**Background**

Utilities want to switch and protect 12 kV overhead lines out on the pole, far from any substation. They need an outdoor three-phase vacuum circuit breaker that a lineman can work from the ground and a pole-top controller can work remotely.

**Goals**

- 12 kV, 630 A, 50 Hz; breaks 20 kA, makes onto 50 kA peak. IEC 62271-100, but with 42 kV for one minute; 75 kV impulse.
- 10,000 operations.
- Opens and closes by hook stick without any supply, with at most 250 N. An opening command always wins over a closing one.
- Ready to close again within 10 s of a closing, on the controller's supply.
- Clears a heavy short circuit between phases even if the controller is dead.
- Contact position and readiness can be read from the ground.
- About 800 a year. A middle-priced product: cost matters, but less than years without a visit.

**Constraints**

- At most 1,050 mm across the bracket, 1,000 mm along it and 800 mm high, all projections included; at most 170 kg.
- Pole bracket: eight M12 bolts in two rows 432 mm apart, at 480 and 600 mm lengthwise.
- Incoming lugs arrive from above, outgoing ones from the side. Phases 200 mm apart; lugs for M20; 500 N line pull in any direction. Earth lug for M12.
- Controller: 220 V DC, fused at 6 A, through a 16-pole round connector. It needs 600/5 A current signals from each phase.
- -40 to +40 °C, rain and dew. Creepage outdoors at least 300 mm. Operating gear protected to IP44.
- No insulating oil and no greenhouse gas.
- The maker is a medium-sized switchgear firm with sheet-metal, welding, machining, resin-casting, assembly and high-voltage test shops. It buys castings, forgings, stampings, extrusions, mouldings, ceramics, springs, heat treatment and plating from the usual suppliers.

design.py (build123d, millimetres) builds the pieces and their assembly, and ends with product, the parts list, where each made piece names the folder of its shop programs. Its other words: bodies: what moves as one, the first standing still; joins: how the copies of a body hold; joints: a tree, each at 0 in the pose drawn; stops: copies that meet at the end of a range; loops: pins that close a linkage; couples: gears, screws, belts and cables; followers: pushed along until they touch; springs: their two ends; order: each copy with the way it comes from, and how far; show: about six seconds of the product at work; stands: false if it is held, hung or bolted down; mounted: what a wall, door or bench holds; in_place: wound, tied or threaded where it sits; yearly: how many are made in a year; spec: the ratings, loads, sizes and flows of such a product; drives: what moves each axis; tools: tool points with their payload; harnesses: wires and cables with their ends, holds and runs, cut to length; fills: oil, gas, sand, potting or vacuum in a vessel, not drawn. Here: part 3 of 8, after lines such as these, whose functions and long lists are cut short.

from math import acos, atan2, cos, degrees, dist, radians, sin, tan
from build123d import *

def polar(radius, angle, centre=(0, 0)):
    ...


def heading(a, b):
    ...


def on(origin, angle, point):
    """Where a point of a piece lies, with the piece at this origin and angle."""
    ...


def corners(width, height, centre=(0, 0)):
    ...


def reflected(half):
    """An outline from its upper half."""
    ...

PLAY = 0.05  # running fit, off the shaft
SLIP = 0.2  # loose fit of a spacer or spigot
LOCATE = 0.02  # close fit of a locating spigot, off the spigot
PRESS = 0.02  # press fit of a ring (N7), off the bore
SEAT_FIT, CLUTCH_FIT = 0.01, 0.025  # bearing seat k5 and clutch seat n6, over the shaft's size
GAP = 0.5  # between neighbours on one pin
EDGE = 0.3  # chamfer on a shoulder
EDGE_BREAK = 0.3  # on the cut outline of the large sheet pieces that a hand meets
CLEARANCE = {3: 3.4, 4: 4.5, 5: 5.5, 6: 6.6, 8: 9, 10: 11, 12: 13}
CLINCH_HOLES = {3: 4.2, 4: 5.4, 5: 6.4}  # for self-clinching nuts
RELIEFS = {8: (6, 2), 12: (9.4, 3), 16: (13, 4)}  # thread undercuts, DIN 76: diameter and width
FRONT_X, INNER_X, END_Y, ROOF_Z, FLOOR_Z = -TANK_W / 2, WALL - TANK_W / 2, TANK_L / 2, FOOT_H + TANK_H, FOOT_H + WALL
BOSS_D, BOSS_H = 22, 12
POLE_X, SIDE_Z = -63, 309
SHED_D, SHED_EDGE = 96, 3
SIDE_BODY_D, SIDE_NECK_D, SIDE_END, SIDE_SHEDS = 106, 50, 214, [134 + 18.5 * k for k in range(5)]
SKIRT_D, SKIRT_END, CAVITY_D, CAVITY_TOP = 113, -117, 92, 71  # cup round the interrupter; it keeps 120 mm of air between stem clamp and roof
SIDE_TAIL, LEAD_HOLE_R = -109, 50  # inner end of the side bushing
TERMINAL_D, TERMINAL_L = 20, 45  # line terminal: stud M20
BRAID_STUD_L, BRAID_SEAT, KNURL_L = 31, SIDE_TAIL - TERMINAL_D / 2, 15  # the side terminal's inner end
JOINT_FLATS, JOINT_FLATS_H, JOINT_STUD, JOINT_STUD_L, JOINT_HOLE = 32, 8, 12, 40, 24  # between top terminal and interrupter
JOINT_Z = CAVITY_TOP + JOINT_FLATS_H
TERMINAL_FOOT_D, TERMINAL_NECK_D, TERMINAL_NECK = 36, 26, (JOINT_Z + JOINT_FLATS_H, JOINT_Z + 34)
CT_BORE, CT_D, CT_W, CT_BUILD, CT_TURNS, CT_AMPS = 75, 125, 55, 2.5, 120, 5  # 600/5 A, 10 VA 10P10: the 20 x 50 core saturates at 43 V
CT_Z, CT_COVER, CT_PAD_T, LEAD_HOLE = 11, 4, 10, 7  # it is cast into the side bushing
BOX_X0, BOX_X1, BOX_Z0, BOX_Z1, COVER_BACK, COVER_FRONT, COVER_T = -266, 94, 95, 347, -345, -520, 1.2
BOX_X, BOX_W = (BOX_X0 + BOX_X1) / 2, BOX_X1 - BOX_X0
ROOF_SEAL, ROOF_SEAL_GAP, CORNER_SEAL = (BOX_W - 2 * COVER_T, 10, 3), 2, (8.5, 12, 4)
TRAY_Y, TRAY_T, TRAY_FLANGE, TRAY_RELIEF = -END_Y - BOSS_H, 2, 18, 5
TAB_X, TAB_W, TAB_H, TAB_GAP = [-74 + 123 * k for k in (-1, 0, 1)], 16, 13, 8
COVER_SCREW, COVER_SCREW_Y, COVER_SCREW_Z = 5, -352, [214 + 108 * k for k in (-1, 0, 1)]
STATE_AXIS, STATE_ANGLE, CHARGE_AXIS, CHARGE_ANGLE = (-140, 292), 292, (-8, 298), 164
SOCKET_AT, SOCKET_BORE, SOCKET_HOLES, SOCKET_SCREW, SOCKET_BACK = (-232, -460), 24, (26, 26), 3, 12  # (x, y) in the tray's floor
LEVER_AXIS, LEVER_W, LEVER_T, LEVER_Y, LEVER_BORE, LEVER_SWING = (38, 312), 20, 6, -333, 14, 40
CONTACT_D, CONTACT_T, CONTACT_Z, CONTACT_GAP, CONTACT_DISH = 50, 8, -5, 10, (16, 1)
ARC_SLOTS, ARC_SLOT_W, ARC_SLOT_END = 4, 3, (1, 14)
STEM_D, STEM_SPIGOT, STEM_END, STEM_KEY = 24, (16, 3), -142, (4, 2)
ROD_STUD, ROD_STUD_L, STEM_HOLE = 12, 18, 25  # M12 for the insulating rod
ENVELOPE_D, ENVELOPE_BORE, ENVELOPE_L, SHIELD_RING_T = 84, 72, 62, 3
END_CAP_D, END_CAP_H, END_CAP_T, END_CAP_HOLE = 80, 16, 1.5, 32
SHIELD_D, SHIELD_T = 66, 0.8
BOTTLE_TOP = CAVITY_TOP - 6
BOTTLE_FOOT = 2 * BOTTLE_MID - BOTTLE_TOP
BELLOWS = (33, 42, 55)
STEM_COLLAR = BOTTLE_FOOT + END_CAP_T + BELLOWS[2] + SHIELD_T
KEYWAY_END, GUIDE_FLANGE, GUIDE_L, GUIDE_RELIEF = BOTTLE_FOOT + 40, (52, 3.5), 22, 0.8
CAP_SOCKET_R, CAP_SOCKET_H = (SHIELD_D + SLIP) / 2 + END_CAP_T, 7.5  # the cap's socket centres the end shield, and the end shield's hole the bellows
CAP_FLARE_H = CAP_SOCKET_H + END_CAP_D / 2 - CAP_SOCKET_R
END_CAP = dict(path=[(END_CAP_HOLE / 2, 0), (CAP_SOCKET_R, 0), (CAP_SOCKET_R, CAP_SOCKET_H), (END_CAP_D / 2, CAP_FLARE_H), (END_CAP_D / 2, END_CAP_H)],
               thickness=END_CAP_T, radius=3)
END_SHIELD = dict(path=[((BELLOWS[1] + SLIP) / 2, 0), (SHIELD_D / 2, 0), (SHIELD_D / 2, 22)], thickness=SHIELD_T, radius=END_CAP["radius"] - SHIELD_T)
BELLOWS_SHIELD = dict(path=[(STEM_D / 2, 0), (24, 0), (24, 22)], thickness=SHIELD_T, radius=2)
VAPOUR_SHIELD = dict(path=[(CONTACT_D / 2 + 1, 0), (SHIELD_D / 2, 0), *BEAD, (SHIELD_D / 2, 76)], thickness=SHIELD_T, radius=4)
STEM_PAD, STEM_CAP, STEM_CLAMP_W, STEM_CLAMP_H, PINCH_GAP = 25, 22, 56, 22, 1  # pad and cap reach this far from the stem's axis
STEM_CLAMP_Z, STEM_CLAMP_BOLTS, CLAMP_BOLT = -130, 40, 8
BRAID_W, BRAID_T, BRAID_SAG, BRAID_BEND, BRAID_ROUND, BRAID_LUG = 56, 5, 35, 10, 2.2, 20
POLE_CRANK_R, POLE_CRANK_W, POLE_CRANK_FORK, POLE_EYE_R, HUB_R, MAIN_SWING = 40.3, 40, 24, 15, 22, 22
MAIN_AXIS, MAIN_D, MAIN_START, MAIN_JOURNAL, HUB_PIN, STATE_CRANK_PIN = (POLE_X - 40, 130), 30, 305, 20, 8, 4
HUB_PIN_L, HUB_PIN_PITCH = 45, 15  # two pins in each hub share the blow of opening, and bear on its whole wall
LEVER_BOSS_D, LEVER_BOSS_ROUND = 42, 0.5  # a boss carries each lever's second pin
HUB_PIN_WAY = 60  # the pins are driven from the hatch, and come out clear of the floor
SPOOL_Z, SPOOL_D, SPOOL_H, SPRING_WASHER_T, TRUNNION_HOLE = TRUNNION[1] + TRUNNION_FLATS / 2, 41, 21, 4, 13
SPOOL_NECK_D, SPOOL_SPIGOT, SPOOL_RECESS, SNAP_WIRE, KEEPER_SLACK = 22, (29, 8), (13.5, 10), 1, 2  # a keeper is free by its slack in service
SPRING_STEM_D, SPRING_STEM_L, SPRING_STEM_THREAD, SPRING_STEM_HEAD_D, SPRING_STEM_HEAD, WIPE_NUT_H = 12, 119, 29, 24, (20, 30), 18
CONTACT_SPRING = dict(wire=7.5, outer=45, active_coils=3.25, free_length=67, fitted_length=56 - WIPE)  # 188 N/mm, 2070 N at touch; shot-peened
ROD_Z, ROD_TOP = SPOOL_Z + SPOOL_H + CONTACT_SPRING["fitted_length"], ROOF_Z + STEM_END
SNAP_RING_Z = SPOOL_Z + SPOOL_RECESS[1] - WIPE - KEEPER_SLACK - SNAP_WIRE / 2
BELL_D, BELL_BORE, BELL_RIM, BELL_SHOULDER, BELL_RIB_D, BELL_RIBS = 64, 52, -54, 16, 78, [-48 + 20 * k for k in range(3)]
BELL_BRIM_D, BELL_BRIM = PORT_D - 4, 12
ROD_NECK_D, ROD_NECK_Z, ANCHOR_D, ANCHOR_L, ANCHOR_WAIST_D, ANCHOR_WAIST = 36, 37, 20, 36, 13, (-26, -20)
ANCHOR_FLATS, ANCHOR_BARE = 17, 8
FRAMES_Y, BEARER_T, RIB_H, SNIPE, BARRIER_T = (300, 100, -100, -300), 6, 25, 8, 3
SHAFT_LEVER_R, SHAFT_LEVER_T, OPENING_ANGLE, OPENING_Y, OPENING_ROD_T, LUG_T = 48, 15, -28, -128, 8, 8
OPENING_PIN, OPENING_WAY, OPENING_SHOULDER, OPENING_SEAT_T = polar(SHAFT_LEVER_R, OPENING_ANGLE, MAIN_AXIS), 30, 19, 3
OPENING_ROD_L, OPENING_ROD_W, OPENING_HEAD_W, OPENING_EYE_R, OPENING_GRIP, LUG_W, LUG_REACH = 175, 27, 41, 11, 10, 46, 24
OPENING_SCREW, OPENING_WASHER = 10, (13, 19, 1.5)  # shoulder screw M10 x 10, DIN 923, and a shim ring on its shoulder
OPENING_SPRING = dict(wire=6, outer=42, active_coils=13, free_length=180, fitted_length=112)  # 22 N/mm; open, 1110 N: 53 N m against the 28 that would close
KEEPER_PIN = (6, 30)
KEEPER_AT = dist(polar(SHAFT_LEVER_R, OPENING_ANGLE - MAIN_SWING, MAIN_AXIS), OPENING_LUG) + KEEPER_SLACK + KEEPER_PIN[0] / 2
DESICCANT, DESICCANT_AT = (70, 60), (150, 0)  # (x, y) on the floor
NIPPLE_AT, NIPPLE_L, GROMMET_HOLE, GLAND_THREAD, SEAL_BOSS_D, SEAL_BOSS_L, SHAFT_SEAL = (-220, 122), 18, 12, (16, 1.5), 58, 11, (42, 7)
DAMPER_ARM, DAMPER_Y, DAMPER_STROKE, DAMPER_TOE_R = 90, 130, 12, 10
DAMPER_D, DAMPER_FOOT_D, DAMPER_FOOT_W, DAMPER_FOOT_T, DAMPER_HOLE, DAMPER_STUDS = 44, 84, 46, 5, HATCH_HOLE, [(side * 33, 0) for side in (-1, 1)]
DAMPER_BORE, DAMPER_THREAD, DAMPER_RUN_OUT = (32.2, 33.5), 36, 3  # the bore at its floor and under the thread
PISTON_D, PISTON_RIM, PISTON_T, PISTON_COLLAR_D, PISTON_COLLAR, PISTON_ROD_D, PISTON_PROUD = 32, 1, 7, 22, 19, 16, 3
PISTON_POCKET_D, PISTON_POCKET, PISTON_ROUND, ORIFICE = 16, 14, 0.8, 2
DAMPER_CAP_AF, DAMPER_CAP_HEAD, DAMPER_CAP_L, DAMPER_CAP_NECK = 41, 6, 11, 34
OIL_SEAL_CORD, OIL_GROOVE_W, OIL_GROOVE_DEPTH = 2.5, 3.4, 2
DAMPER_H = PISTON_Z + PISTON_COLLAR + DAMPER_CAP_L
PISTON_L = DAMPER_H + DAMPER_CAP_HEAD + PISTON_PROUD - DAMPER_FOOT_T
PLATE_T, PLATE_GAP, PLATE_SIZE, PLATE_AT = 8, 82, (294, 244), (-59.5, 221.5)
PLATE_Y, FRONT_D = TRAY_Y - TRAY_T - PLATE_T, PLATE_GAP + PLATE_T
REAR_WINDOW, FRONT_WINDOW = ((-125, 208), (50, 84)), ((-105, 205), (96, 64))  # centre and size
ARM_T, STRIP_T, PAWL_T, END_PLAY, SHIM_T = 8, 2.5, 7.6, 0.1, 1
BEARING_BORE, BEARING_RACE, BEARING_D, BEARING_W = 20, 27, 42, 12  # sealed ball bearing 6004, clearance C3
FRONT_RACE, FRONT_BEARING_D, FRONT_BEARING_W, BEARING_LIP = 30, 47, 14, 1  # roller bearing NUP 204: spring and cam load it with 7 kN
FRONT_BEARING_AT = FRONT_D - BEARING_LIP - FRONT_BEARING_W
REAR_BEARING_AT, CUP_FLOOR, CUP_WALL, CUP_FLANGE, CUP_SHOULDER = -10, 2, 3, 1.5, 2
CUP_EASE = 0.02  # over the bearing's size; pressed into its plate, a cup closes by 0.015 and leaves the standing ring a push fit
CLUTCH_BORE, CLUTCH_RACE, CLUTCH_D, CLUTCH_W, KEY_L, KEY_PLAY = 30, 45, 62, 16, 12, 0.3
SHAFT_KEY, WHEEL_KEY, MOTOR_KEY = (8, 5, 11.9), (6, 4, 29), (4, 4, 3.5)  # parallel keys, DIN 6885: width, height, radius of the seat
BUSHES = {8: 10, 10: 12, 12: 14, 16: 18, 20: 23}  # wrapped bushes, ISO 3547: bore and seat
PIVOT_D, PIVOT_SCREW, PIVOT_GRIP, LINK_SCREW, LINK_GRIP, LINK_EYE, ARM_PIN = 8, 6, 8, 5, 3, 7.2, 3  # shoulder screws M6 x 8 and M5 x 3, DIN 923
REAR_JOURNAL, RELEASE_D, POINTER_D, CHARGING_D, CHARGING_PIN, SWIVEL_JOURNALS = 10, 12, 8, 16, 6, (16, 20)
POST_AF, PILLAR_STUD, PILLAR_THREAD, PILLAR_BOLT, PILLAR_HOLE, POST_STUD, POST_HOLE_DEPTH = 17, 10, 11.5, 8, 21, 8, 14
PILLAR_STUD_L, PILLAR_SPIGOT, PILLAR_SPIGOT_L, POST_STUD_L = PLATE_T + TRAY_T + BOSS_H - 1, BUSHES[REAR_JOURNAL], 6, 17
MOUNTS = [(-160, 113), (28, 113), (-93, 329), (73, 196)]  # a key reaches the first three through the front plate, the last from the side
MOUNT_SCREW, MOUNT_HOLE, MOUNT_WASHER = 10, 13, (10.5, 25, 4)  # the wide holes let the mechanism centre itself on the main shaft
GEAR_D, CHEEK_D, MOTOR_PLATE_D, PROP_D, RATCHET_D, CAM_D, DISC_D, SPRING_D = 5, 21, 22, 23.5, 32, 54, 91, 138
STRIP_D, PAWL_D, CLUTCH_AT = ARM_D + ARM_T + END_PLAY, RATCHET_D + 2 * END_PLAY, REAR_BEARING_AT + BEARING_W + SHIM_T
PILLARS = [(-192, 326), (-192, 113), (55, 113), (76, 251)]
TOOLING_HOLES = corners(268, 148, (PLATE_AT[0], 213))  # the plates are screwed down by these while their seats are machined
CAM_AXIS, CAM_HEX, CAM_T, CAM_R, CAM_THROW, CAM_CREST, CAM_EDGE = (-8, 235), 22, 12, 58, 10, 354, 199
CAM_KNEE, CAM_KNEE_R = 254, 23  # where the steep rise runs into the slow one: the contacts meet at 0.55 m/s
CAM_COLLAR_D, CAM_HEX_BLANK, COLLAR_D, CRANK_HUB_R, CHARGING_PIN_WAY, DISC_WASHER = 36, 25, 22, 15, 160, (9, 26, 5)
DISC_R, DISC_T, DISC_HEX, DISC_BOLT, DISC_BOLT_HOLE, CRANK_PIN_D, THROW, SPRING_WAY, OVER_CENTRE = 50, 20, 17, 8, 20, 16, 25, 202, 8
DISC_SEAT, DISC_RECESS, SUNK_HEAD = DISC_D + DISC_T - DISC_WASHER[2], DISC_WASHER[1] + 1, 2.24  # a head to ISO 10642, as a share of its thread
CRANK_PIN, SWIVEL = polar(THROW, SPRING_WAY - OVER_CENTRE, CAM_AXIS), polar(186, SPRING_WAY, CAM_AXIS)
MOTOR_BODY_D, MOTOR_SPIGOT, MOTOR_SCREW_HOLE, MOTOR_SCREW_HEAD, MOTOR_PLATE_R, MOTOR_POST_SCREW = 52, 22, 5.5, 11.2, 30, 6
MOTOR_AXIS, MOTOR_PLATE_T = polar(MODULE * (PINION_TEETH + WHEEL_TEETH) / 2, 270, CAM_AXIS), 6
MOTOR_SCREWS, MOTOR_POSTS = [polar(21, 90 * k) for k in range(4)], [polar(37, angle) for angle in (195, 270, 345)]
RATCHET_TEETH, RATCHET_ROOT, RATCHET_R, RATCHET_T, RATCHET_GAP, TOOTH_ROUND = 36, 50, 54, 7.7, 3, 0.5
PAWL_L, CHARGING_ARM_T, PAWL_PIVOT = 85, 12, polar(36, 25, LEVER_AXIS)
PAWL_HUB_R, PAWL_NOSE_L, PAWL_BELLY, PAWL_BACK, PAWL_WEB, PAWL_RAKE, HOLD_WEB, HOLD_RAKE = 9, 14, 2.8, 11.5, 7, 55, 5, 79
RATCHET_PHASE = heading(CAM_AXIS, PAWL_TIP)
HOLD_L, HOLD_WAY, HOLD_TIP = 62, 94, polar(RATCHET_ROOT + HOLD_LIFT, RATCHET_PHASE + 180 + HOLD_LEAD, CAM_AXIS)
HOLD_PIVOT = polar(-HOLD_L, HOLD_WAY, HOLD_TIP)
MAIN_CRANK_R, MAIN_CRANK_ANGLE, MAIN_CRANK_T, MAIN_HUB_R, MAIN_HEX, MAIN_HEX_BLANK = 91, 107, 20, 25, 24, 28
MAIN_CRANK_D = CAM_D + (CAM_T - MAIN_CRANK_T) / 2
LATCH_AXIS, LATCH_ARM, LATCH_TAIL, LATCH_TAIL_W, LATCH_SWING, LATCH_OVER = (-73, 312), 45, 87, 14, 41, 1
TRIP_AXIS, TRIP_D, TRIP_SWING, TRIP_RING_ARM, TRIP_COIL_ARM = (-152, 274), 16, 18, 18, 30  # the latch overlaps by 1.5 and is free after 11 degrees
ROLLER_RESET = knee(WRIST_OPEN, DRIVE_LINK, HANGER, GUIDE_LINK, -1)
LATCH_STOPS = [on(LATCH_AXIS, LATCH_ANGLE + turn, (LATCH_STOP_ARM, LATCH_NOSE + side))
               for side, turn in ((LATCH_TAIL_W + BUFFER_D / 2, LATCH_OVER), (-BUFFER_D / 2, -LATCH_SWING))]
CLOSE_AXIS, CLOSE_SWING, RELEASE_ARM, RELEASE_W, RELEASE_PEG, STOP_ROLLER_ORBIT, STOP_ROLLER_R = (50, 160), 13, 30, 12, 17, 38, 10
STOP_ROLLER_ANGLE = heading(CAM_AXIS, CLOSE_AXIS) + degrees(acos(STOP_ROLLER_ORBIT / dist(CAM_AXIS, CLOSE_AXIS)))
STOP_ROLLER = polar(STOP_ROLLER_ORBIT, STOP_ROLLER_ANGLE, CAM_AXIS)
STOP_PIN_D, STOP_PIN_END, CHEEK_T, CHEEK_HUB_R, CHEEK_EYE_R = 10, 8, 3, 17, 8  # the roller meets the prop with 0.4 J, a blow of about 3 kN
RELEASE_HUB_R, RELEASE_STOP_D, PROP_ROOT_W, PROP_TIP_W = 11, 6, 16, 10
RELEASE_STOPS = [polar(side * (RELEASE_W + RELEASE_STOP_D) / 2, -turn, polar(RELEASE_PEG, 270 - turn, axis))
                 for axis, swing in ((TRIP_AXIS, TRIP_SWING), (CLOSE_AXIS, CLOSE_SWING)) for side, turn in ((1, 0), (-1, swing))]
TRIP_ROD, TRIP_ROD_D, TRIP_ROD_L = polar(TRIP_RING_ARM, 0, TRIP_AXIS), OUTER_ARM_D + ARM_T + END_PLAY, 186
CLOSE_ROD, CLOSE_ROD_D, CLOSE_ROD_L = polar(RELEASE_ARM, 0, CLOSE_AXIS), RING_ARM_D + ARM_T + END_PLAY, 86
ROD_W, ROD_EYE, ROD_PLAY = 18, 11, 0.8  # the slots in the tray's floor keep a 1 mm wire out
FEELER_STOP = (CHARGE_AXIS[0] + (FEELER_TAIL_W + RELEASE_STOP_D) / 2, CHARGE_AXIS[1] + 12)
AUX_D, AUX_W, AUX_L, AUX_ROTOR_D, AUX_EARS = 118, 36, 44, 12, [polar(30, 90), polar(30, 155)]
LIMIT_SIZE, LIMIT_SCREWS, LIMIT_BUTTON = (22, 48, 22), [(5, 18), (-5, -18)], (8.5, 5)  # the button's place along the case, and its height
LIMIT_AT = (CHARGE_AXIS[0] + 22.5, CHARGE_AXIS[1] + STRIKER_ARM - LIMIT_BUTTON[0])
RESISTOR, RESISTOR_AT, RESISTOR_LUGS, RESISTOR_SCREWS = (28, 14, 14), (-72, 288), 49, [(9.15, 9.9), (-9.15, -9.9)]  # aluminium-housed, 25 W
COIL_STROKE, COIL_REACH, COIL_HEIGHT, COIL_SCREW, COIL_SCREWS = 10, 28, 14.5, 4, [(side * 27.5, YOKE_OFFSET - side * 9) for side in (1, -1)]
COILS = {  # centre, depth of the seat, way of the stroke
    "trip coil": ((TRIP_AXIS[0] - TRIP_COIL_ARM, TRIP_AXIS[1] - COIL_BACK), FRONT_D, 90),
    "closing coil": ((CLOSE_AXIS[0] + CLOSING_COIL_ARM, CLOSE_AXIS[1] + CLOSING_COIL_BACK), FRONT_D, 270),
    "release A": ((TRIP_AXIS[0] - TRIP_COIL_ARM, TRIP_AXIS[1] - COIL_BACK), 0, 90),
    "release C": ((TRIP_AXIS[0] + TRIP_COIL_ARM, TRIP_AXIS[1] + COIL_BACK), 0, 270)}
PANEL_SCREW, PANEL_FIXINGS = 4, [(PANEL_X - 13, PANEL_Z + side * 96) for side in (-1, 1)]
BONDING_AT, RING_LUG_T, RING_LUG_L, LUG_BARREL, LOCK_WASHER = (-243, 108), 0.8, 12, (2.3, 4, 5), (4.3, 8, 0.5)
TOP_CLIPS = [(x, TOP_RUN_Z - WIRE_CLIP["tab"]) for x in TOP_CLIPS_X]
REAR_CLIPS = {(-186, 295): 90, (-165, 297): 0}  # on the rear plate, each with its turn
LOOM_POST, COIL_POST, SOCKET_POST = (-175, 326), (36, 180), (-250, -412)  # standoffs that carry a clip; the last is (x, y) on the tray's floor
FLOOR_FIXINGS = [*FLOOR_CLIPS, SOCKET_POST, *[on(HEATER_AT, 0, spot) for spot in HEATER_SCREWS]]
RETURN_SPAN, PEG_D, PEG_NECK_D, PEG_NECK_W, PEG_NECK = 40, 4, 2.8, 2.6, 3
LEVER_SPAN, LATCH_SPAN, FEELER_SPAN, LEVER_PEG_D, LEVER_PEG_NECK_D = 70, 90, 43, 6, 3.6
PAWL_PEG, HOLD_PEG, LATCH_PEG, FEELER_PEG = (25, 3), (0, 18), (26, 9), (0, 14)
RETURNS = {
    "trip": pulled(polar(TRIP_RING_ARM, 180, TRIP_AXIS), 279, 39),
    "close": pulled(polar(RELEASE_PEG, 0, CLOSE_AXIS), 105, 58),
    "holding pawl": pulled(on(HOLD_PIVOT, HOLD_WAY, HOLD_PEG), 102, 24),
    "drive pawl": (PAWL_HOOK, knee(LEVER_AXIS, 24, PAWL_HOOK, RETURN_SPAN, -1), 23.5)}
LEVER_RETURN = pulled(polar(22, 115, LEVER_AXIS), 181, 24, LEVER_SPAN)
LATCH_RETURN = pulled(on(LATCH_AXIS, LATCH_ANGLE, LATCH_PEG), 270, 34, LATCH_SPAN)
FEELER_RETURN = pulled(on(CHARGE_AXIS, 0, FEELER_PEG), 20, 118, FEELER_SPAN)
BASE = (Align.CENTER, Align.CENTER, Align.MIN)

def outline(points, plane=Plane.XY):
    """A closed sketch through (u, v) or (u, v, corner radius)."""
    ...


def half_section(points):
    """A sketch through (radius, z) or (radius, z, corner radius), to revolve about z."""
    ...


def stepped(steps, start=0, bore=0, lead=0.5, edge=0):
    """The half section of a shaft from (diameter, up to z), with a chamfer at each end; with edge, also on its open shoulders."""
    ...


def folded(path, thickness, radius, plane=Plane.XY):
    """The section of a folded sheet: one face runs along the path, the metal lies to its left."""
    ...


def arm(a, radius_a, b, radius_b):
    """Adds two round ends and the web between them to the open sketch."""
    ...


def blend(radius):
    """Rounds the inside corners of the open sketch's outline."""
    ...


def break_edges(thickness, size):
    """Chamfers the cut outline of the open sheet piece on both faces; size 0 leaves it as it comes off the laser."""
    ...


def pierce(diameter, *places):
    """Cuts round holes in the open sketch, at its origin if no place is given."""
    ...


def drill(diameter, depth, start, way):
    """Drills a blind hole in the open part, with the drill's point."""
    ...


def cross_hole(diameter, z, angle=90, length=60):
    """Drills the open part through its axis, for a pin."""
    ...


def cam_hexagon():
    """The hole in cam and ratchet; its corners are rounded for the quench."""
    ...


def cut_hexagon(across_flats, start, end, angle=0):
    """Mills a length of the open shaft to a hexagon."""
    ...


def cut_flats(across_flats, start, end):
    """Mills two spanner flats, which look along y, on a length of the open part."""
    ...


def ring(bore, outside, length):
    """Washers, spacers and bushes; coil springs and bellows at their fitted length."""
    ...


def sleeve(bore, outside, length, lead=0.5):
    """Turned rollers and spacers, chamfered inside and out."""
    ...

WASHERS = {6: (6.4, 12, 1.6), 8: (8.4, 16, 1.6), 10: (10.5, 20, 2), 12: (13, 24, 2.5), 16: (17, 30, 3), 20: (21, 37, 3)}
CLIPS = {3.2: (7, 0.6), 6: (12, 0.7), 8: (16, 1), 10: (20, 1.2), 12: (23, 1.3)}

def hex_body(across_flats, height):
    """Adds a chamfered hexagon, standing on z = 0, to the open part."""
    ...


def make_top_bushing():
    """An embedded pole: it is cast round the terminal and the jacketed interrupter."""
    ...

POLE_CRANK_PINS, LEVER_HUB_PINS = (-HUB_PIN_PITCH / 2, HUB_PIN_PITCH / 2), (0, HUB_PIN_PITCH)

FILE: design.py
def make_spring_stem():
    """The rounded head and the knurl under it are cast into the insulating rod, and take the blow of opening; the other end is M12."""
    r, head, (low, high), end = SPRING_STEM_D / 2, SPRING_STEM_HEAD_D / 2, SPRING_STEM_HEAD, -SPRING_STEM_L
    with BuildPart() as stem:
        revolve(half_section([(0, end), (r - 1.5, end), (r, end + 1.5), (r, low, 2), (head, low, 3), (head, high, 6), (0, high)]))
        add(Pos(0, 0, SNAP_RING_Z - ROD_Z - SNAP_WIRE / 2) * ring(SPRING_STEM_D - SNAP_WIRE, 2 * head, SNAP_WIRE), mode=Mode.SUBTRACT)
    return stem.part


def make_spring_washer():
    """Spreads the contact spring's force on the insulating rod."""
    return ring(SPRING_STEM_D + 0.5, CONTACT_SPRING["outer"], SPRING_WASHER_T)

def rod_stud_section():
    (neck, width), r, anchor, waist, (low, high) = RELIEFS[ROD_STUD], ROD_STUD / 2, ANCHOR_D / 2, ANCHOR_WAIST_D / 2, ANCHOR_WAIST
    return half_section([(0, -ANCHOR_L), (anchor, -ANCHOR_L, 4), (anchor, low - 4, 2), (waist, low, 2), (waist, high, 2), (anchor, high + 4, 2),
                         (anchor, 0), (neck / 2, 0), (neck / 2, width), (r, width), (r, ROD_STUD_L - 1.5), (r - 1.5, ROD_STUD_L), (0, ROD_STUD_L)])


def make_rod_stud():
    """M12 into the moving stem; the end that is cast in is live, and so rounded. A spanner on its flats keeps the wipe nuts' torque off the bellows."""
    with BuildPart() as stud:
        revolve(rod_stud_section())
        cut_flats(ANCHOR_FLATS, ANCHOR_WAIST[1], 0)
    return stud.part


def make_insulating_rod():
    """A ribbed bell hides the earthed spring from the live parts; its brim screens the shaft and its levers from the braid."""
    top, bell, neck = ROD_TOP - ROD_Z, BELL_D / 2, ROD_NECK_D / 2
    ribs = [point for d, z in (*[(BELL_RIB_D, z) for z in BELL_RIBS], (BELL_BRIM_D, BELL_BRIM))
            for point in ((bell, z - 3, 2), (d / 2, z - SHED_EDGE / 2, 1.3), (d / 2, z + SHED_EDGE / 2, 1.3), (bell, z + 3, 2))][:-1]
    with BuildPart() as rod:
        revolve(half_section([(0, SPRING_WASHER_T), (BELL_BORE / 2, SPRING_WASHER_T, 2), (BELL_BORE / 2 + 1, BELL_RIM), (bell, BELL_RIM), *ribs,
                              (bell, BELL_SHOULDER, 8), (neck, ROD_NECK_Z, 6), (neck, top - ANCHOR_BARE, 3), (0, top - ANCHOR_BARE)]))
        add(make_spring_stem(), mode=Mode.SUBTRACT)
        add(Pos(0, 0, top) * make_rod_stud(), mode=Mode.SUBTRACT)
    return rod.part


def pinned_hub(lever_angle):
    """Lengthens the open lever's hub to the front by a boss, and drills it for both pins."""
    add(Pos(0, 0, SHAFT_LEVER_T / 2) * ring(MAIN_D, LEVER_BOSS_D, HUB_PIN_PITCH))
    rims = edges().filter_by(GeomType.CIRCLE).filter_by(lambda edge: abs(2 * edge.radius - LEVER_BOSS_D) < 1e-3)
    fillet(rims.sort_by(Axis.Z)[0], LEVER_BOSS_ROUND)
    for z in LEVER_HUB_PINS:
        cross_hole(HUB_PIN, z, HUB_PIN_WAY - lever_angle, 4 * HUB_R)


def make_shaft_lever():
    with BuildPart() as lever:
        with BuildSketch():
            arm((0, 0), OPENING_EYE_R, (SHAFT_LEVER_R, 0), OPENING_EYE_R)
            Circle(HUB_R)
            blend(7)
            pierce(MAIN_D)
            pierce(OPENING_SCREW, (SHAFT_LEVER_R, 0))
        extrude(amount=SHAFT_LEVER_T / 2, both=True)
        pinned_hub(OPENING_ANGLE)
    return lever.part


def make_opening_rod():
    """A pin through it keeps the spring captive until it stands in the lug."""
    with BuildPart() as rod:
        with BuildSketch():
            add(outline(reflected([(-OPENING_EYE_R, 9, 9), (OPENING_SHOULDER, OPENING_HEAD_W / 2, 1), (OPENING_SHOULDER, OPENING_ROD_W / 2),
                                   (OPENING_ROD_L, OPENING_ROD_W / 2, 4)])))
            pierce(OPENING_WASHER[0])
            pierce(KEEPER_PIN[0], (KEEPER_AT, 0))
        extrude(amount=OPENING_ROD_T / 2, both=True)
    return rod.part


def make_opening_seat():
    return ring(OPENING_ROD_W + 1.6, OPENING_SPRING["outer"] + 1, OPENING_SEAT_T)


def make_spring_lug():
    """Welded on edge to a bearer; the opening rod runs in its fork, and the keeper pin through the notch."""
    root = FRAMES_Y[2] - BEARER_T / 2 - OPENING_Y
    with BuildPart() as lug:
        with BuildSketch():
            add(outline(reflected([(root, LUG_W / 2), (-LUG_REACH, LUG_W / 2, LUG_T)])))
            with Locations((OPENING_ROD_T / 2 + GAP, 0)):
                RectangleRounded(2 * LUG_REACH, OPENING_ROD_W + 0.6, 0.5, align=(Align.MAX, Align.CENTER), mode=Mode.SUBTRACT)
            RectangleRounded(KEEPER_PIN[1] + 3, KEEPER_PIN[0] + 3, 2, mode=Mode.SUBTRACT)
        extrude(amount=LUG_T)
    return lug.part


def make_damper_lever():
    """Its toe strikes the piston; with the breaker open its underside lies flat on the rod, and sets the contact gap."""
    sole, toe = FLOOR_Z + DAMPER_FOOT_T + PISTON_L - MAIN_AXIS[1], DAMPER_ARM + DAMPER_TOE_R
    with BuildPart() as lever:
        with BuildSketch():
            add(outline([(0, sole), (toe, sole, DAMPER_TOE_R), (toe, HUB_R, 6), (0, HUB_R)]))
            Circle(HUB_R)
            blend(12)
            pierce(MAIN_D)
        extrude(amount=SHAFT_LEVER_T / 2, both=True)
        pinned_hub(MAIN_SWING)
    return lever.part


def damper_body_section():
    floor, (narrow, wide), thread_r = DAMPER_FOOT_T, DAMPER_BORE, DAMPER_THREAD / 2
    step, seat, mouth = DAMPER_H - DAMPER_CAP_L - DAMPER_RUN_OUT, DAMPER_H - OIL_GROOVE_W, DAMPER_CAP_NECK / 2 + OIL_GROOVE_DEPTH
    return half_section([(0, 0), (DAMPER_FOOT_D / 2 - GAP, 0), (DAMPER_FOOT_D / 2, GAP), (DAMPER_FOOT_D / 2, floor), (DAMPER_D / 2, floor),
                         (DAMPER_D / 2, DAMPER_H - GAP), (DAMPER_D / 2 - GAP, DAMPER_H), (mouth + EDGE, DAMPER_H), (mouth, DAMPER_H - 1), (mouth, seat),
                         (thread_r, seat), (thread_r, step), (wide / 2, step), (narrow / 2, floor), (0, floor)])


def make_damper_body():
    """The bore narrows downward, so that the force stays even while the piston slows; its mouth is threaded M36 x 1.5."""
    with BuildPart() as body:
        revolve(damper_body_section())
        Box(2 * DAMPER_FOOT_D, DAMPER_FOOT_W, DAMPER_H, align=BASE, mode=Mode.INTERSECT)
        with Locations(DAMPER_STUDS):
            Hole(DAMPER_HOLE / 2)
    return body.part


def damper_piston_section(rod_d=PISTON_ROD_D - PLAY):
    pocket, head, collar, rod = PISTON_POCKET_D / 2, PISTON_D / 2, PISTON_COLLAR_D / 2, rod_d / 2
    steps = [(head, PISTON_T), (collar, PISTON_T), (collar, PISTON_COLLAR), (rod, PISTON_COLLAR), (rod, PISTON_L)]
    return half_section([(0, PISTON_POCKET), (pocket, PISTON_POCKET, PISTON_ROUND), (pocket, 0), (collar, 0), (head, PISTON_RIM),
                         *[(*step, PISTON_ROUND) for step in steps], (0, PISTON_L)])


def make_damper_piston():
    """The return spring stands in its pocket; the cross hole meters the oil, and lets the air out at filling."""
    with BuildPart() as piston:
        revolve(damper_piston_section())
        cross_hole(ORIFICE, PISTON_POCKET - ORIFICE / 2 - 1)
    return piston.part


def make_damper_cap():
    """Guides and seals the piston's rod; the body's seal lies in the thread's relief. The origin is under the head."""
    with BuildPart() as cap:
        hex_body(DAMPER_CAP_AF, DAMPER_CAP_HEAD)
        revolve(stepped([(DAMPER_THREAD, -OIL_GROOVE_W), (DAMPER_CAP_NECK, 1)], -DAMPER_CAP_L, lead=(1, 0.5)))
        with Locations(Plane.YX.offset(DAMPER_CAP_L)):
            CounterSinkHole(PISTON_ROD_D / 2, PISTON_ROD_D / 2 + 1, counter_sink_angle=90)
        Cylinder(PISTON_ROD_D / 2 + OIL_GROOVE_DEPTH, OIL_GROOVE_W, align=BASE, mode=Mode.SUBTRACT)
    return cap.part


def make_desiccant():
    with BuildPart() as can:
        revolve(stepped([(PILLAR_STUD, 0), DESICCANT], -10, lead=1))
    return can.part


# Current path


def make_envelope():
    with BuildPart() as envelope:
        revolve(stepped([(ENVELOPE_D, ENVELOPE_L)], bore=ENVELOPE_BORE))
    return envelope.part


def spun(path, thickness, radius):
    with BuildPart() as shell:
        revolve(folded(path, thickness, radius, Plane.XZ))
    return shell.part


def make_end_cap():
    return spun(**END_CAP)


def make_end_shield():
    return spun(**END_SHIELD)


def make_bellows_shield():
    return spun(**BELLOWS_SHIELD)


def make_vapour_shield():
    """Hangs round the contacts with its lip upward; its bead rests on the shield ring in the furnace."""
    return spun(**VAPOUR_SHIELD)


def make_shield_ring():
    return ring(SHIELD_D, ENVELOPE_D - 1, SHIELD_RING_T)


def make_bellows():
    return ring(*BELLOWS)


def contact_section():
    """The face is z = 0; its middle is dished, so that the arc starts on the rim."""
    dish, depth = CONTACT_DISH
    return half_section([(0, depth), (dish / 2, depth), (dish / 2 + depth, 0), (CONTACT_D / 2, 0, 2), (CONTACT_D / 2, CONTACT_T, 1), (0, CONTACT_T)])


def make_contact():
    """Four skew slots drive the arc round the rim."""
    with BuildPart() as contact:
        revolve(contact_section())
        with Locations((0, 0, CONTACT_T)):
            Hole(STEM_SPIGOT[0] / 2, STEM_SPIGOT[1])
        with BuildSketch():
            with PolarLocations(0, ARC_SLOTS), Locations(ARC_SLOT_END), Locations((CONTACT_D / 2, 0)):
                SlotCenterToCenter(CONTACT_D, ARC_SLOT_W)
        extrude(amount=CONTACT_T, mode=Mode.SUBTRACT)
    return contact.part


def make_moving_contact():
    """Of the other hand, so that its slots lie under those of the fixed contact."""
    with BuildPart() as contact:
        add(make_contact())
        mirror(about=Plane.XZ, mode=Mode.REPLACE)
    return contact.part


def fixed_stem_section():
    back = CONTACT_Z + CONTACT_T
    return stepped([(STEM_SPIGOT[0] - PLAY, back), (STEM_D, BOTTLE_TOP - 4), (END_CAP_HOLE - PLAY, BOTTLE_TOP), (TERMINAL_FOOT_D, JOINT_Z)],
                   back - STEM_SPIGOT[1], lead=(0.5, 0), edge=EDGE)


def make_fixed_stem():
    """Tapped M12 for a steel stud; it is held by its flats while the terminal is tightened, so that no brazed seam takes the torque."""
    with BuildPart() as stem:
        revolve(fixed_stem_section())
        cut_flats(JOINT_FLATS, CAVITY_TOP, JOINT_Z)
        drill(JOINT_STUD, JOINT_HOLE, (0, 0, JOINT_Z), (0, 0, -1))
    return stem.part


def moving_stem_section():
    back = CONTACT_Z - CONTACT_T
    return stepped([(STEM_D, STEM_COLLAR), (STEM_D + 6, STEM_COLLAR + 4), (STEM_D, back), (STEM_SPIGOT[0] - PLAY, back + STEM_SPIGOT[1])], STEM_END, edge=EDGE)


def make_moving_stem():
    """Tapped M12; the guide's key runs in its groove."""
    with BuildPart() as stem:
        revolve(moving_stem_section())
        drill(ROD_STUD, STEM_HOLE, (0, 0, STEM_END), (0, 0, 1))
        with BuildSketch(Plane.XZ.offset(STEM_D / 2)):
            with Locations((0, STEM_END)):
                SlotOverall(2 * (KEYWAY_END - STEM_END), STEM_KEY[0], rotation=90)
        extrude(amount=-STEM_KEY[1], mode=Mode.SUBTRACT)
    return stem.part


def make_stem_guide():
    """Its key keeps the stem from twisting the bellows."""
    (flange, thick), bore, hub = GUIDE_FLANGE, STEM_D / 2 + 0.1, END_CAP_HOLE / 2 - 0.1
    with BuildPart() as guide:
        revolve(half_section([(bore, -thick), (flange / 2, -thick), (flange / 2, 0), (hub + 4 * GUIDE_RELIEF, 0),
                              (hub + 2 * GUIDE_RELIEF, -GUIDE_RELIEF, GUIDE_RELIEF), (hub, -GUIDE_RELIEF, GUIDE_RELIEF), (hub - 0.4, GUIDE_L),
                              (bore + 0.25, GUIDE_L)]))
        with BuildSketch(Plane.XY.offset(-thick)):
            with Locations((0, -STEM_D / 2)):
                Rectangle(STEM_KEY[0] - 0.3, 2 * STEM_KEY[1] - 0.6)
        extrude(amount=8, taper=1)
    return guide.part


def make_jacket():
    """A soft layer, poured round the interrupter in a mould; it cushions the ceramic when the epoxy shrinks."""
    level, bend = BOTTLE_FOOT + 6, END_CAP["radius"]
    flare = [(CAP_SOCKET_R, CAP_SOCKET_H, bend), (END_CAP_D / 2, CAP_FLARE_H, bend + END_CAP_T), (END_CAP_D / 2, END_CAP_H), (ENVELOPE_D / 2, END_CAP_H)]
    with BuildPart() as jacket:
        revolve(half_section([(TERMINAL_FOOT_D / 2, CAVITY_TOP), (CAVITY_D / 2 + 2, CAVITY_TOP), (CAVITY_D / 2 + 2, level), (CAP_SOCKET_R, level),
                              *[(r, BOTTLE_FOOT + z, *corner) for r, z, *corner in flare], *[(r, BOTTLE_TOP - z, *corner) for r, z, *corner in flare[::-1]],
                              (CAP_SOCKET_R, BOTTLE_TOP, bend + END_CAP_T), (TERMINAL_FOOT_D / 2, BOTTLE_TOP)]))
        add(make_top_bushing(), mode=Mode.SUBTRACT)
    return jacket.part


def clamp_half_outline(reach):
    """One half of the clamp round the moving stem; its back looks along +x."""
    with BuildSketch() as half:
        add(outline(reflected([(PINCH_GAP / 2, STEM_CLAMP_W / 2, 2), (reach, STEM_CLAMP_W / 2, 3)])))
        pierce(STEM_D)
    return half.sketch


def clamp_half(reach, hole):
    """The origin is on the stem's axis."""
    with BuildPart() as half:
        extrude(clamp_half_outline(reach), STEM_CLAMP_H / 2, both=True)
        with GridLocations(0, STEM_CLAMP_BOLTS, 1, 2):
            cross_hole(hole, 0, 0)
    return half.part


def make_stem_clamp():
    """Tapped M8 through. It is bolted to the braid on the bench, and comes in through the port with the side bushing."""
    return clamp_half(STEM_PAD, CLAMP_BOLT)


def make_stem_cap():
    """Its two bolts face the hatch, and draw the clamp onto the stem."""
    return clamp_half(STEM_CAP, CLEARANCE[CLAMP_BOLT])


def make_braid():
    """A hanging loop from the side terminal to the stem clamp; the origin is on the terminal's seat nut."""
    span, rise = POLE_X - STEM_PAD - FRONT_X + BRAID_SEAT, ROOF_Z + STEM_CLAMP_Z - SIDE_Z
    path = [(0, BRAID_LUG), (0, -BRAID_SAG), (span, -BRAID_SAG), (span, rise + STEM_CLAMP_H / 2)]
    with BuildPart() as braid:
        extrude(folded(path, BRAID_T, BRAID_BEND, Plane.XZ), BRAID_W / 2, both=True)
        fillet([edge for edge in braid.edges().filter_by(Plane.XZ) if edge.length > BRAID_T + 1], BRAID_ROUND)
        with Locations(Plane.YZ):
            Hole(WASHERS[TERMINAL_D][0] / 2, BRAID_T)
        with Locations(Plane.YZ.offset(span)), Locations((0, rise)), GridLocations(STEM_CLAMP_BOLTS, 0, 2, 1):
            Hole(CLEARANCE[CLAMP_BOLT] / 2, BRAID_T)
    return braid.part


def make_ct_core():
    return ring(CT_BORE + 2 * CT_BUILD, CT_D - 2 * CT_BUILD, CT_W - 2 * CT_BUILD)


def ct_envelope():
    """The wound transformer, where it lies in the bushing's mould."""
    with BuildPart() as envelope:
        revolve(half_section([(CT_BORE / 2, CT_Z, 2), (CT_D / 2, CT_Z, 2), (CT_D / 2, CT_Z + CT_W, 2), (CT_BORE / 2, CT_Z + CT_W, 2)]))
    return envelope.part


def make_ct_winding():
    """The turns leave a gap where the leads come out."""
    with BuildPart() as winding:
        add(ct_envelope())
        add(Pos(0, 0, CT_Z + CT_BUILD) * make_ct_core(), mode=Mode.SUBTRACT)
        with Locations((0, -LEAD_HOLE_R, CT_Z)):
            Cylinder(LEAD_HOLE / 2, CT_BUILD, align=BASE, mode=Mode.SUBTRACT)
    return winding.part


def make_ct_pad():
    """Closed-cell foam, squeezed by 30%: it keeps the rain out of the housing's mouth."""
    return ring(SIDE_BODY_D, CT_D + CT_COVER, CT_PAD_T)


# Mechanism frame


def make_tray(edge_break=EDGE_BREAK):
    """Back and floor of the box, with flanges for the cover's screws and tabs for its front edge; the origin is the middle of the outer corner."""
    half, floor_z = BOX_W / 2 - COVER_T - GAP, BOX_Z0 - TRAY_T
    high, deep = BOX_Z1 - COVER_T - ROOF_SEAL_GAP - floor_z, TRAY_Y - COVER_FRONT
    with BuildPart() as tray:
        extrude(folded([(COVER_T + GAP - deep, 0), (0, 0), (0, high)], TRAY_T, TRAY_T, Plane.YZ), half - TRAY_RELIEF, both=True)
        extrude(folded([(half, -TRAY_FLANGE), (half, 0), (-half, 0), (-half, -TRAY_FLANGE)], TRAY_T, TRAY_T, Plane.XY.offset(TRAY_RELIEF)),
                high - TRAY_RELIEF)
        with Locations((0, COVER_T + GAP - deep, 0)):
            Box(2 * half, deep - 8, TRAY_T, align=(Align.CENTER, Align.MIN, Align.MIN))
        for x in TAB_X:
            tip = -deep - TAB_GAP - TRAY_T
            extrude(folded([(tip, TAB_H), (tip, 0), (4 - deep, 0)], TRAY_T, TRAY_T, Plane.YZ.offset(x - BOX_X)), TAB_W / 2, both=True)
        with BuildSketch(Plane.XZ), Locations((-BOX_X, -floor_z)):
            for diameter, places in ((CLEARANCE[PILLAR_STUD], PILLARS), (MOUNT_HOLE, MOUNTS), (MAIN_D + 4, [MAIN_AXIS]),
                                     (BEARING_D + 2 * CUP_WALL + 2, [CAM_AXIS]), (CHARGING_D + 1, [LEVER_AXIS, HOLD_PIVOT]),
                                     (BOSS_D + 2, [NIPPLE_AT]), (CLINCH_HOLES[PANEL_SCREW], [BONDING_AT, *PANEL_FIXINGS])):
                with Locations(places):
                    Circle(diameter / 2)
        extrude(amount=TRAY_T, mode=Mode.SUBTRACT)
        with BuildSketch(), Locations((-BOX_X, -TRAY_Y)):
            with Locations([(top[0], PLATE_Y - depth - STRIP_T / 2) for top, depth in ((TRIP_ROD, TRIP_ROD_D), (CLOSE_ROD, CLOSE_ROD_D))]):
                RectangleRounded(ROD_W + ROD_PLAY, STRIP_T + ROD_PLAY, 0.5)
            with Locations(SOCKET_AT):
                Circle(SOCKET_BORE / 2)
                with Locations(corners(*SOCKET_HOLES)):
                    Circle(CLINCH_HOLES[SOCKET_SCREW] / 2)
            with Locations(FLOOR_FIXINGS):
                Circle(CLINCH_HOLES[PANEL_SCREW] / 2)
        extrude(amount=TRAY_T, mode=Mode.SUBTRACT)
        with BuildSketch(Plane.YZ), Locations([(COVER_SCREW_Y - TRAY_Y, z - floor_z) for z in COVER_SCREW_Z]):
            Circle(CLINCH_HOLES[COVER_SCREW] / 2)
        extrude(amount=half, both=True, mode=Mode.SUBTRACT)
        break_edges(TRAY_T, edge_break)
    return tray.part


def coil_screws(depth):
    return [on(centre, way, spot) for centre, seat, way in COILS.values() if seat == depth for spot in COIL_SCREWS]


def side_plate(holes, window_at, window):
    with BuildPart() as plate:
        with BuildSketch():
            with Locations(PLATE_AT):
                RectangleRounded(*PLATE_SIZE, 8)
            for sizes in holes.values():
                for diameter, places in sizes.items():
                    pierce(diameter, *places)
            with Locations(window_at):
                RectangleRounded(*window, 10, mode=Mode.SUBTRACT)
        extrude(amount=PLATE_T)
    return plate.part

REAR_HOLES = {
    "clear": {MAIN_D + 4: [MAIN_AXIS], MOUNT_HOLE: MOUNTS, CLEARANCE[6]: TOOLING_HOLES},
    "bored": {BEARING_D + 2 * CUP_WALL - PRESS: [CAM_AXIS]},
    "reamed": {BUSHES[CHARGING_D]: [LEVER_AXIS, SWIVEL], PILLAR_SPIGOT: [TRIP_AXIS, CLOSE_AXIS, *PILLARS], REAR_JOURNAL: [LATCH_AXIS]},
    "drilled": {PEG_D: [RETURNS[name][1] for name in ("trip", "holding pawl")], LEVER_PEG_D: [LEVER_RETURN[1], LATCH_RETURN[1]]},
    "tapped": {POST_STUD: [HOLD_PIVOT], MOTOR_POST_SCREW: [on(MOTOR_AXIS, 0, spot) for spot in MOTOR_POSTS],
               COIL_SCREW: [*coil_screws(0), *REAR_CLIPS]}}
FRONT_HOLES = {
    "clear": {MOTOR_BODY_D + 3: [MOTOR_AXIS], MOUNT_HOLE: MOUNTS[:3], CLEARANCE[6]: TOOLING_HOLES},
    "bored": {FRONT_BEARING_D + 2 * CUP_WALL - PRESS: [CAM_AXIS]},
    "reamed": {BUSHES[MAIN_JOURNAL]: [MAIN_AXIS, SWIVEL], BUSHES[CHARGING_D]: [LEVER_AXIS], BUSHES[RELEASE_D]: [TRIP_AXIS, CLOSE_AXIS],
               PILLAR_SPIGOT: PILLARS, REAR_JOURNAL: [LATCH_AXIS, STATE_AXIS, CHARGE_AXIS]},
    "drilled": {PILLAR_BOLT + SLIP: LATCH_STOPS, RELEASE_STOP_D: [*RELEASE_STOPS, FEELER_STOP], PEG_D: [RETURNS["close"][1], FEELER_RETURN[1]]},
    "tapped": {COIL_SCREW: [*coil_screws(FRONT_D), *TOP_CLIPS, LOOM_POST, COIL_POST, *[on(STATE_AXIS, 0, spot) for spot in AUX_EARS]],
               3: [on(centre, 0, spot) for centre, spots in ((LIMIT_AT, LIMIT_SCREWS), (RESISTOR_AT, RESISTOR_SCREWS)) for spot in spots]}}


def make_rear_plate():
    return side_plate(REAR_HOLES, *REAR_WINDOW)


def make_front_plate():
    return side_plate(FRONT_HOLES, *FRONT_WINDOW)


def bearing_cup(seat, width, flange, floor=0):
    """Pressed into a plate from inside, up to its flange; it seats the whole bearing, and the lips of the two cups locate the cam shaft."""
    with BuildPart() as cup:
        revolve(stepped([(seat + 2 * (CUP_WALL + CUP_FLANGE), flange), (seat + 2 * CUP_WALL, width + BEARING_LIP + floor)]))
        with Locations(Plane.YX):
            Hole(seat / 2 - CUP_SHOULDER, width + BEARING_LIP)
            Hole((seat + CUP_EASE) / 2, width)
        chamfer(cup.edges().group_by(Axis.Z)[0].sort_by(SortBy.RADIUS)[0], 0.5)
    return cup.part


def make_rear_cup():
    """Its floor shuts the weather out."""
    return bearing_cup(BEARING_D, BEARING_W, REAR_BEARING_AT + BEARING_W, CUP_FLOOR)


def make_front_cup():
    return bearing_cup(FRONT_BEARING_D, FRONT_BEARING_W, PLATE_GAP - FRONT_BEARING_AT)


def make_pillar():
    """Its spigots set the plates in line; stud M10 through rear plate and tray, tapped M8 for the front plate."""
    top = PLATE_GAP + PILLAR_SPIGOT_L
    with BuildPart() as pillar:
        hex_body(POST_AF, PLATE_GAP)
        revolve(stepped([(PILLAR_STUD, -PILLAR_SPIGOT_L), (PILLAR_SPIGOT - LOCATE, top)], -PILLAR_STUD_L, lead=(1, 0.5)))
        drill(PILLAR_BOLT, PILLAR_HOLE, (0, 0, top), (0, 0, -1))
    return pillar.part


# Cam shaft and charging


# The cam slides on, the crank disc is shrunk on; each hexagon ends short of its hub, for the bolt to clamp
CAM_HEXAGONS = [(CAM_HEX - PLAY, CHEEK_D, CAM_D + CAM_T - 0.3), (DISC_HEX + PRESS, DISC_D - 0.3, DISC_SEAT - 0.3)]


def cam_shaft_section():
    seat, (cam_end, disc_end) = BEARING_BORE + SEAT_FIT, [end for size, start, end in CAM_HEXAGONS]
    return stepped([(seat, CLUTCH_AT), (CLUTCH_BORE + CLUTCH_FIT, CLUTCH_AT + CLUTCH_W), (CAM_COLLAR_D, CHEEK_D), (CAM_HEX_BLANK, cam_end), (seat, disc_end)],
                   REAR_BEARING_AT, edge=EDGE)


def make_cam_shaft():
    """The keyway runs out beyond the clutch at both ends, so that the key bears over the clutch's whole width."""
    width, height, floor = SHAFT_KEY
    with BuildPart() as shaft:
        revolve(cam_shaft_section())
        for size, start, end in CAM_HEXAGONS:
            cut_hexagon(size, start, end)
        drill(DISC_BOLT, DISC_BOLT_HOLE, (0, 0, end), (0, 0, -1))
        with BuildSketch(Plane.YZ.offset(floor)), Locations((0, CLUTCH_AT + CLUTCH_W / 2)):
            SlotCenterToCenter(CLUTCH_W, width, rotation=90)
        extrude(amount=2 * height, mode=Mode.SUBTRACT)
    return shaft.part


def make_cam():
    """A steep rise for the contact gap, a slow one for the wipe, a dwell that holds the breaker closed, and a pocket in which the roller resets."""
    centre, flank, pocket, edge = polar(CAM_THROW, CAM_CREST), CAM_R - CAM_THROW, from_axis(ROLLER_RESET, CAM_AXIS), polar(CAM_R, CAM_EDGE)
    steep, bend = [polar(radius, CAM_KNEE, centre) for radius in (flank - CAM_KNEE_R, flank)]
    clear, foot = dist(pocket, steep) - CAM_KNEE_R, polar(CAM_KNEE_R, heading(steep, pocket), steep)
    lip = polar(clear, heading(pocket, edge) - degrees(acos(clear / dist(pocket, edge))), pocket)
    with BuildPart() as cam:
        with BuildSketch():
            with BuildLine():
                ThreePointArc(polar(CAM_R, CAM_CREST), (0, CAM_R), edge)
                Line(edge, lip)
                RadiusArc(lip, foot, clear)
                RadiusArc(foot, bend, -CAM_KNEE_R)
                RadiusArc(bend, polar(CAM_R, CAM_CREST), -flank)
            make_face()
            fillet(vertices().sort_by_distance((*edge, 0))[0], 1)
            add(cam_hexagon(), mode=Mode.SUBTRACT)
        extrude(amount=CAM_T)
    return cam.part


def make_ratchet():
    """Teeth are left out where the drive pawl works once the spring is charged."""
    pitch = 360 / RATCHET_TEETH
    faces = [RATCHET_PHASE - 0.1 + pitch * k for k in range(1, RATCHET_TEETH + 1)]
    teeth = [(*polar(radius, angle), TOOTH_ROUND) for angle in faces[:-RATCHET_GAP] for radius in (RATCHET_R, RATCHET_ROOT)]
    with BuildPart() as ratchet:
        with BuildSketch():
            add(outline([*teeth, *[(*polar(RATCHET_ROOT, angle), RATCHET_ROOT / 2) for angle in faces[-RATCHET_GAP:]]]))
            add(cam_hexagon(), mode=Mode.SUBTRACT)
            pierce(STOP_PIN_END, polar(STOP_ROLLER_ORBIT, STOP_ROLLER_ANGLE))
        extrude(amount=RATCHET_T)
    return ratchet.part


def make_ratchet_spacer():
    return sleeve(CAM_HEX_BLANK + SLIP, CAM_HEX_BLANK + 6, CAM_D - RATCHET_D - RATCHET_T)


def make_cam_spacer():
    return sleeve(BEARING_BORE + SLIP, BEARING_RACE, FRONT_BEARING_AT - CAM_D - CAM_T)


def make_crank_spacer():
    return sleeve(MAIN_JOURNAL + SLIP, BEARING_RACE, PLATE_GAP - SHIM_T - MAIN_CRANK_D - MAIN_CRANK_T)


def make_stop_roller():
    return sleeve(STOP_PIN_D, 2 * STOP_ROLLER_R, PAWL_T)


STOP_PIN_STEPS = [(STOP_PIN_END - LOCATE, CHEEK_D + CHEEK_T + END_PLAY), (STOP_PIN_D - PLAY, RATCHET_D), (STOP_PIN_END - LOCATE, RATCHET_D + PAWL_T)]


def make_stop_pin():
    """Carries the stop roller in double shear; its shoulders shut it in between cheek and ratchet."""
    with BuildPart() as pin:
        revolve(stepped(STOP_PIN_STEPS, CHEEK_D, lead=EDGE))
    return pin.part


def make_roller_cheek():
    """Sits on the cam shaft's hexagon behind the stop roller."""
    eye = from_axis(STOP_ROLLER, CAM_AXIS)
    with BuildPart() as cheek:
        with BuildSketch():
            arm((0, 0), CHEEK_HUB_R, eye, CHEEK_EYE_R)
            add(cam_hexagon(), mode=Mode.SUBTRACT)
            pierce(STOP_PIN_END, eye)
        extrude(amount=CHEEK_T)
    return cheek.part


def make_cheek_spacer():
    return sleeve(CAM_HEX_BLANK + SLIP, CAM_HEX_BLANK + 6, RATCHET_D - CHEEK_D - CHEEK_T)


def pawl(length, peg, rake, nose, web):
    """The nose is on the x axis, with the wheel to its right; its face leans back from that axis by rake, to lie on the tooth's."""
    with BuildPart() as part:
        with BuildSketch():
            add(outline([*web, (length - PAWL_NOSE_L, PAWL_BELLY, 20), (length, 0, nose), (*polar(PAWL_NOSE_L / 2, 180 - rake, (length, 0)), 3),
                         (length - PAWL_NOSE_L, PAWL_BACK, 8), (0, PAWL_HUB_R)]))
            Circle(PAWL_HUB_R)
            if not peg[0]:
                arm((0, 0), 8, peg, 5)
            blend(4.5)
            pierce(PIVOT_D)
            pierce(PEG_D, peg)
        extrude(amount=PAWL_T)
    return part.part


def make_drive_pawl():
    return pawl(PAWL_L, PAWL_PEG, PAWL_RAKE, TOOTH_ROUND, [(0, -PAWL_WEB), (PAWL_L / 2, -PAWL_WEB, 40)])


def make_holding_pawl():
    """Its nose is rounder than the roots of the teeth, so that it bears on their faces."""
    return pawl(HOLD_L, HOLD_PEG, HOLD_RAKE, 2 * TOOTH_ROUND, [(0, -HOLD_WEB)])


def make_pawl_post():
    """M8 through the rear plate, with a lock nut behind it; tapped M6."""
    top, (neck, width) = RATCHET_D - END_PLAY, RELIEFS[POST_STUD]
    with BuildPart() as post:
        hex_body(POST_AF, top)
        revolve(stepped([(POST_STUD, -width), (neck, 1)], -POST_STUD_L, lead=0.8))
        drill(PIVOT_SCREW, POST_HOLE_DEPTH, (0, 0, top), (0, 0, -1))
    return post.part


def charging_shaft_section():
    back, journal, clip = PLATE_Y - LEVER_Y, CHARGING_D - PLAY, FRONT_D + END_PLAY
    return stepped([(LEVER_BORE - SLIP, back + LEVER_T), (COLLAR_D, -PLATE_T - TRAY_T - 0.3), (journal, clip), (12, clip + CLIPS[12][1] + PLAY),
                    (journal, FRONT_D + 5)], back, edge=EDGE)


def make_charging_shaft():
    with BuildPart() as shaft:
        revolve(charging_shaft_section())
        cross_hole(CHARGING_PIN, RATCHET_D + ARM_T + END_PLAY + CHARGING_ARM_T / 2, CHARGING_PIN_WAY)
    return shaft.part


def from_axis(point, axis):
    return point[0] - axis[0], point[1] - axis[1]
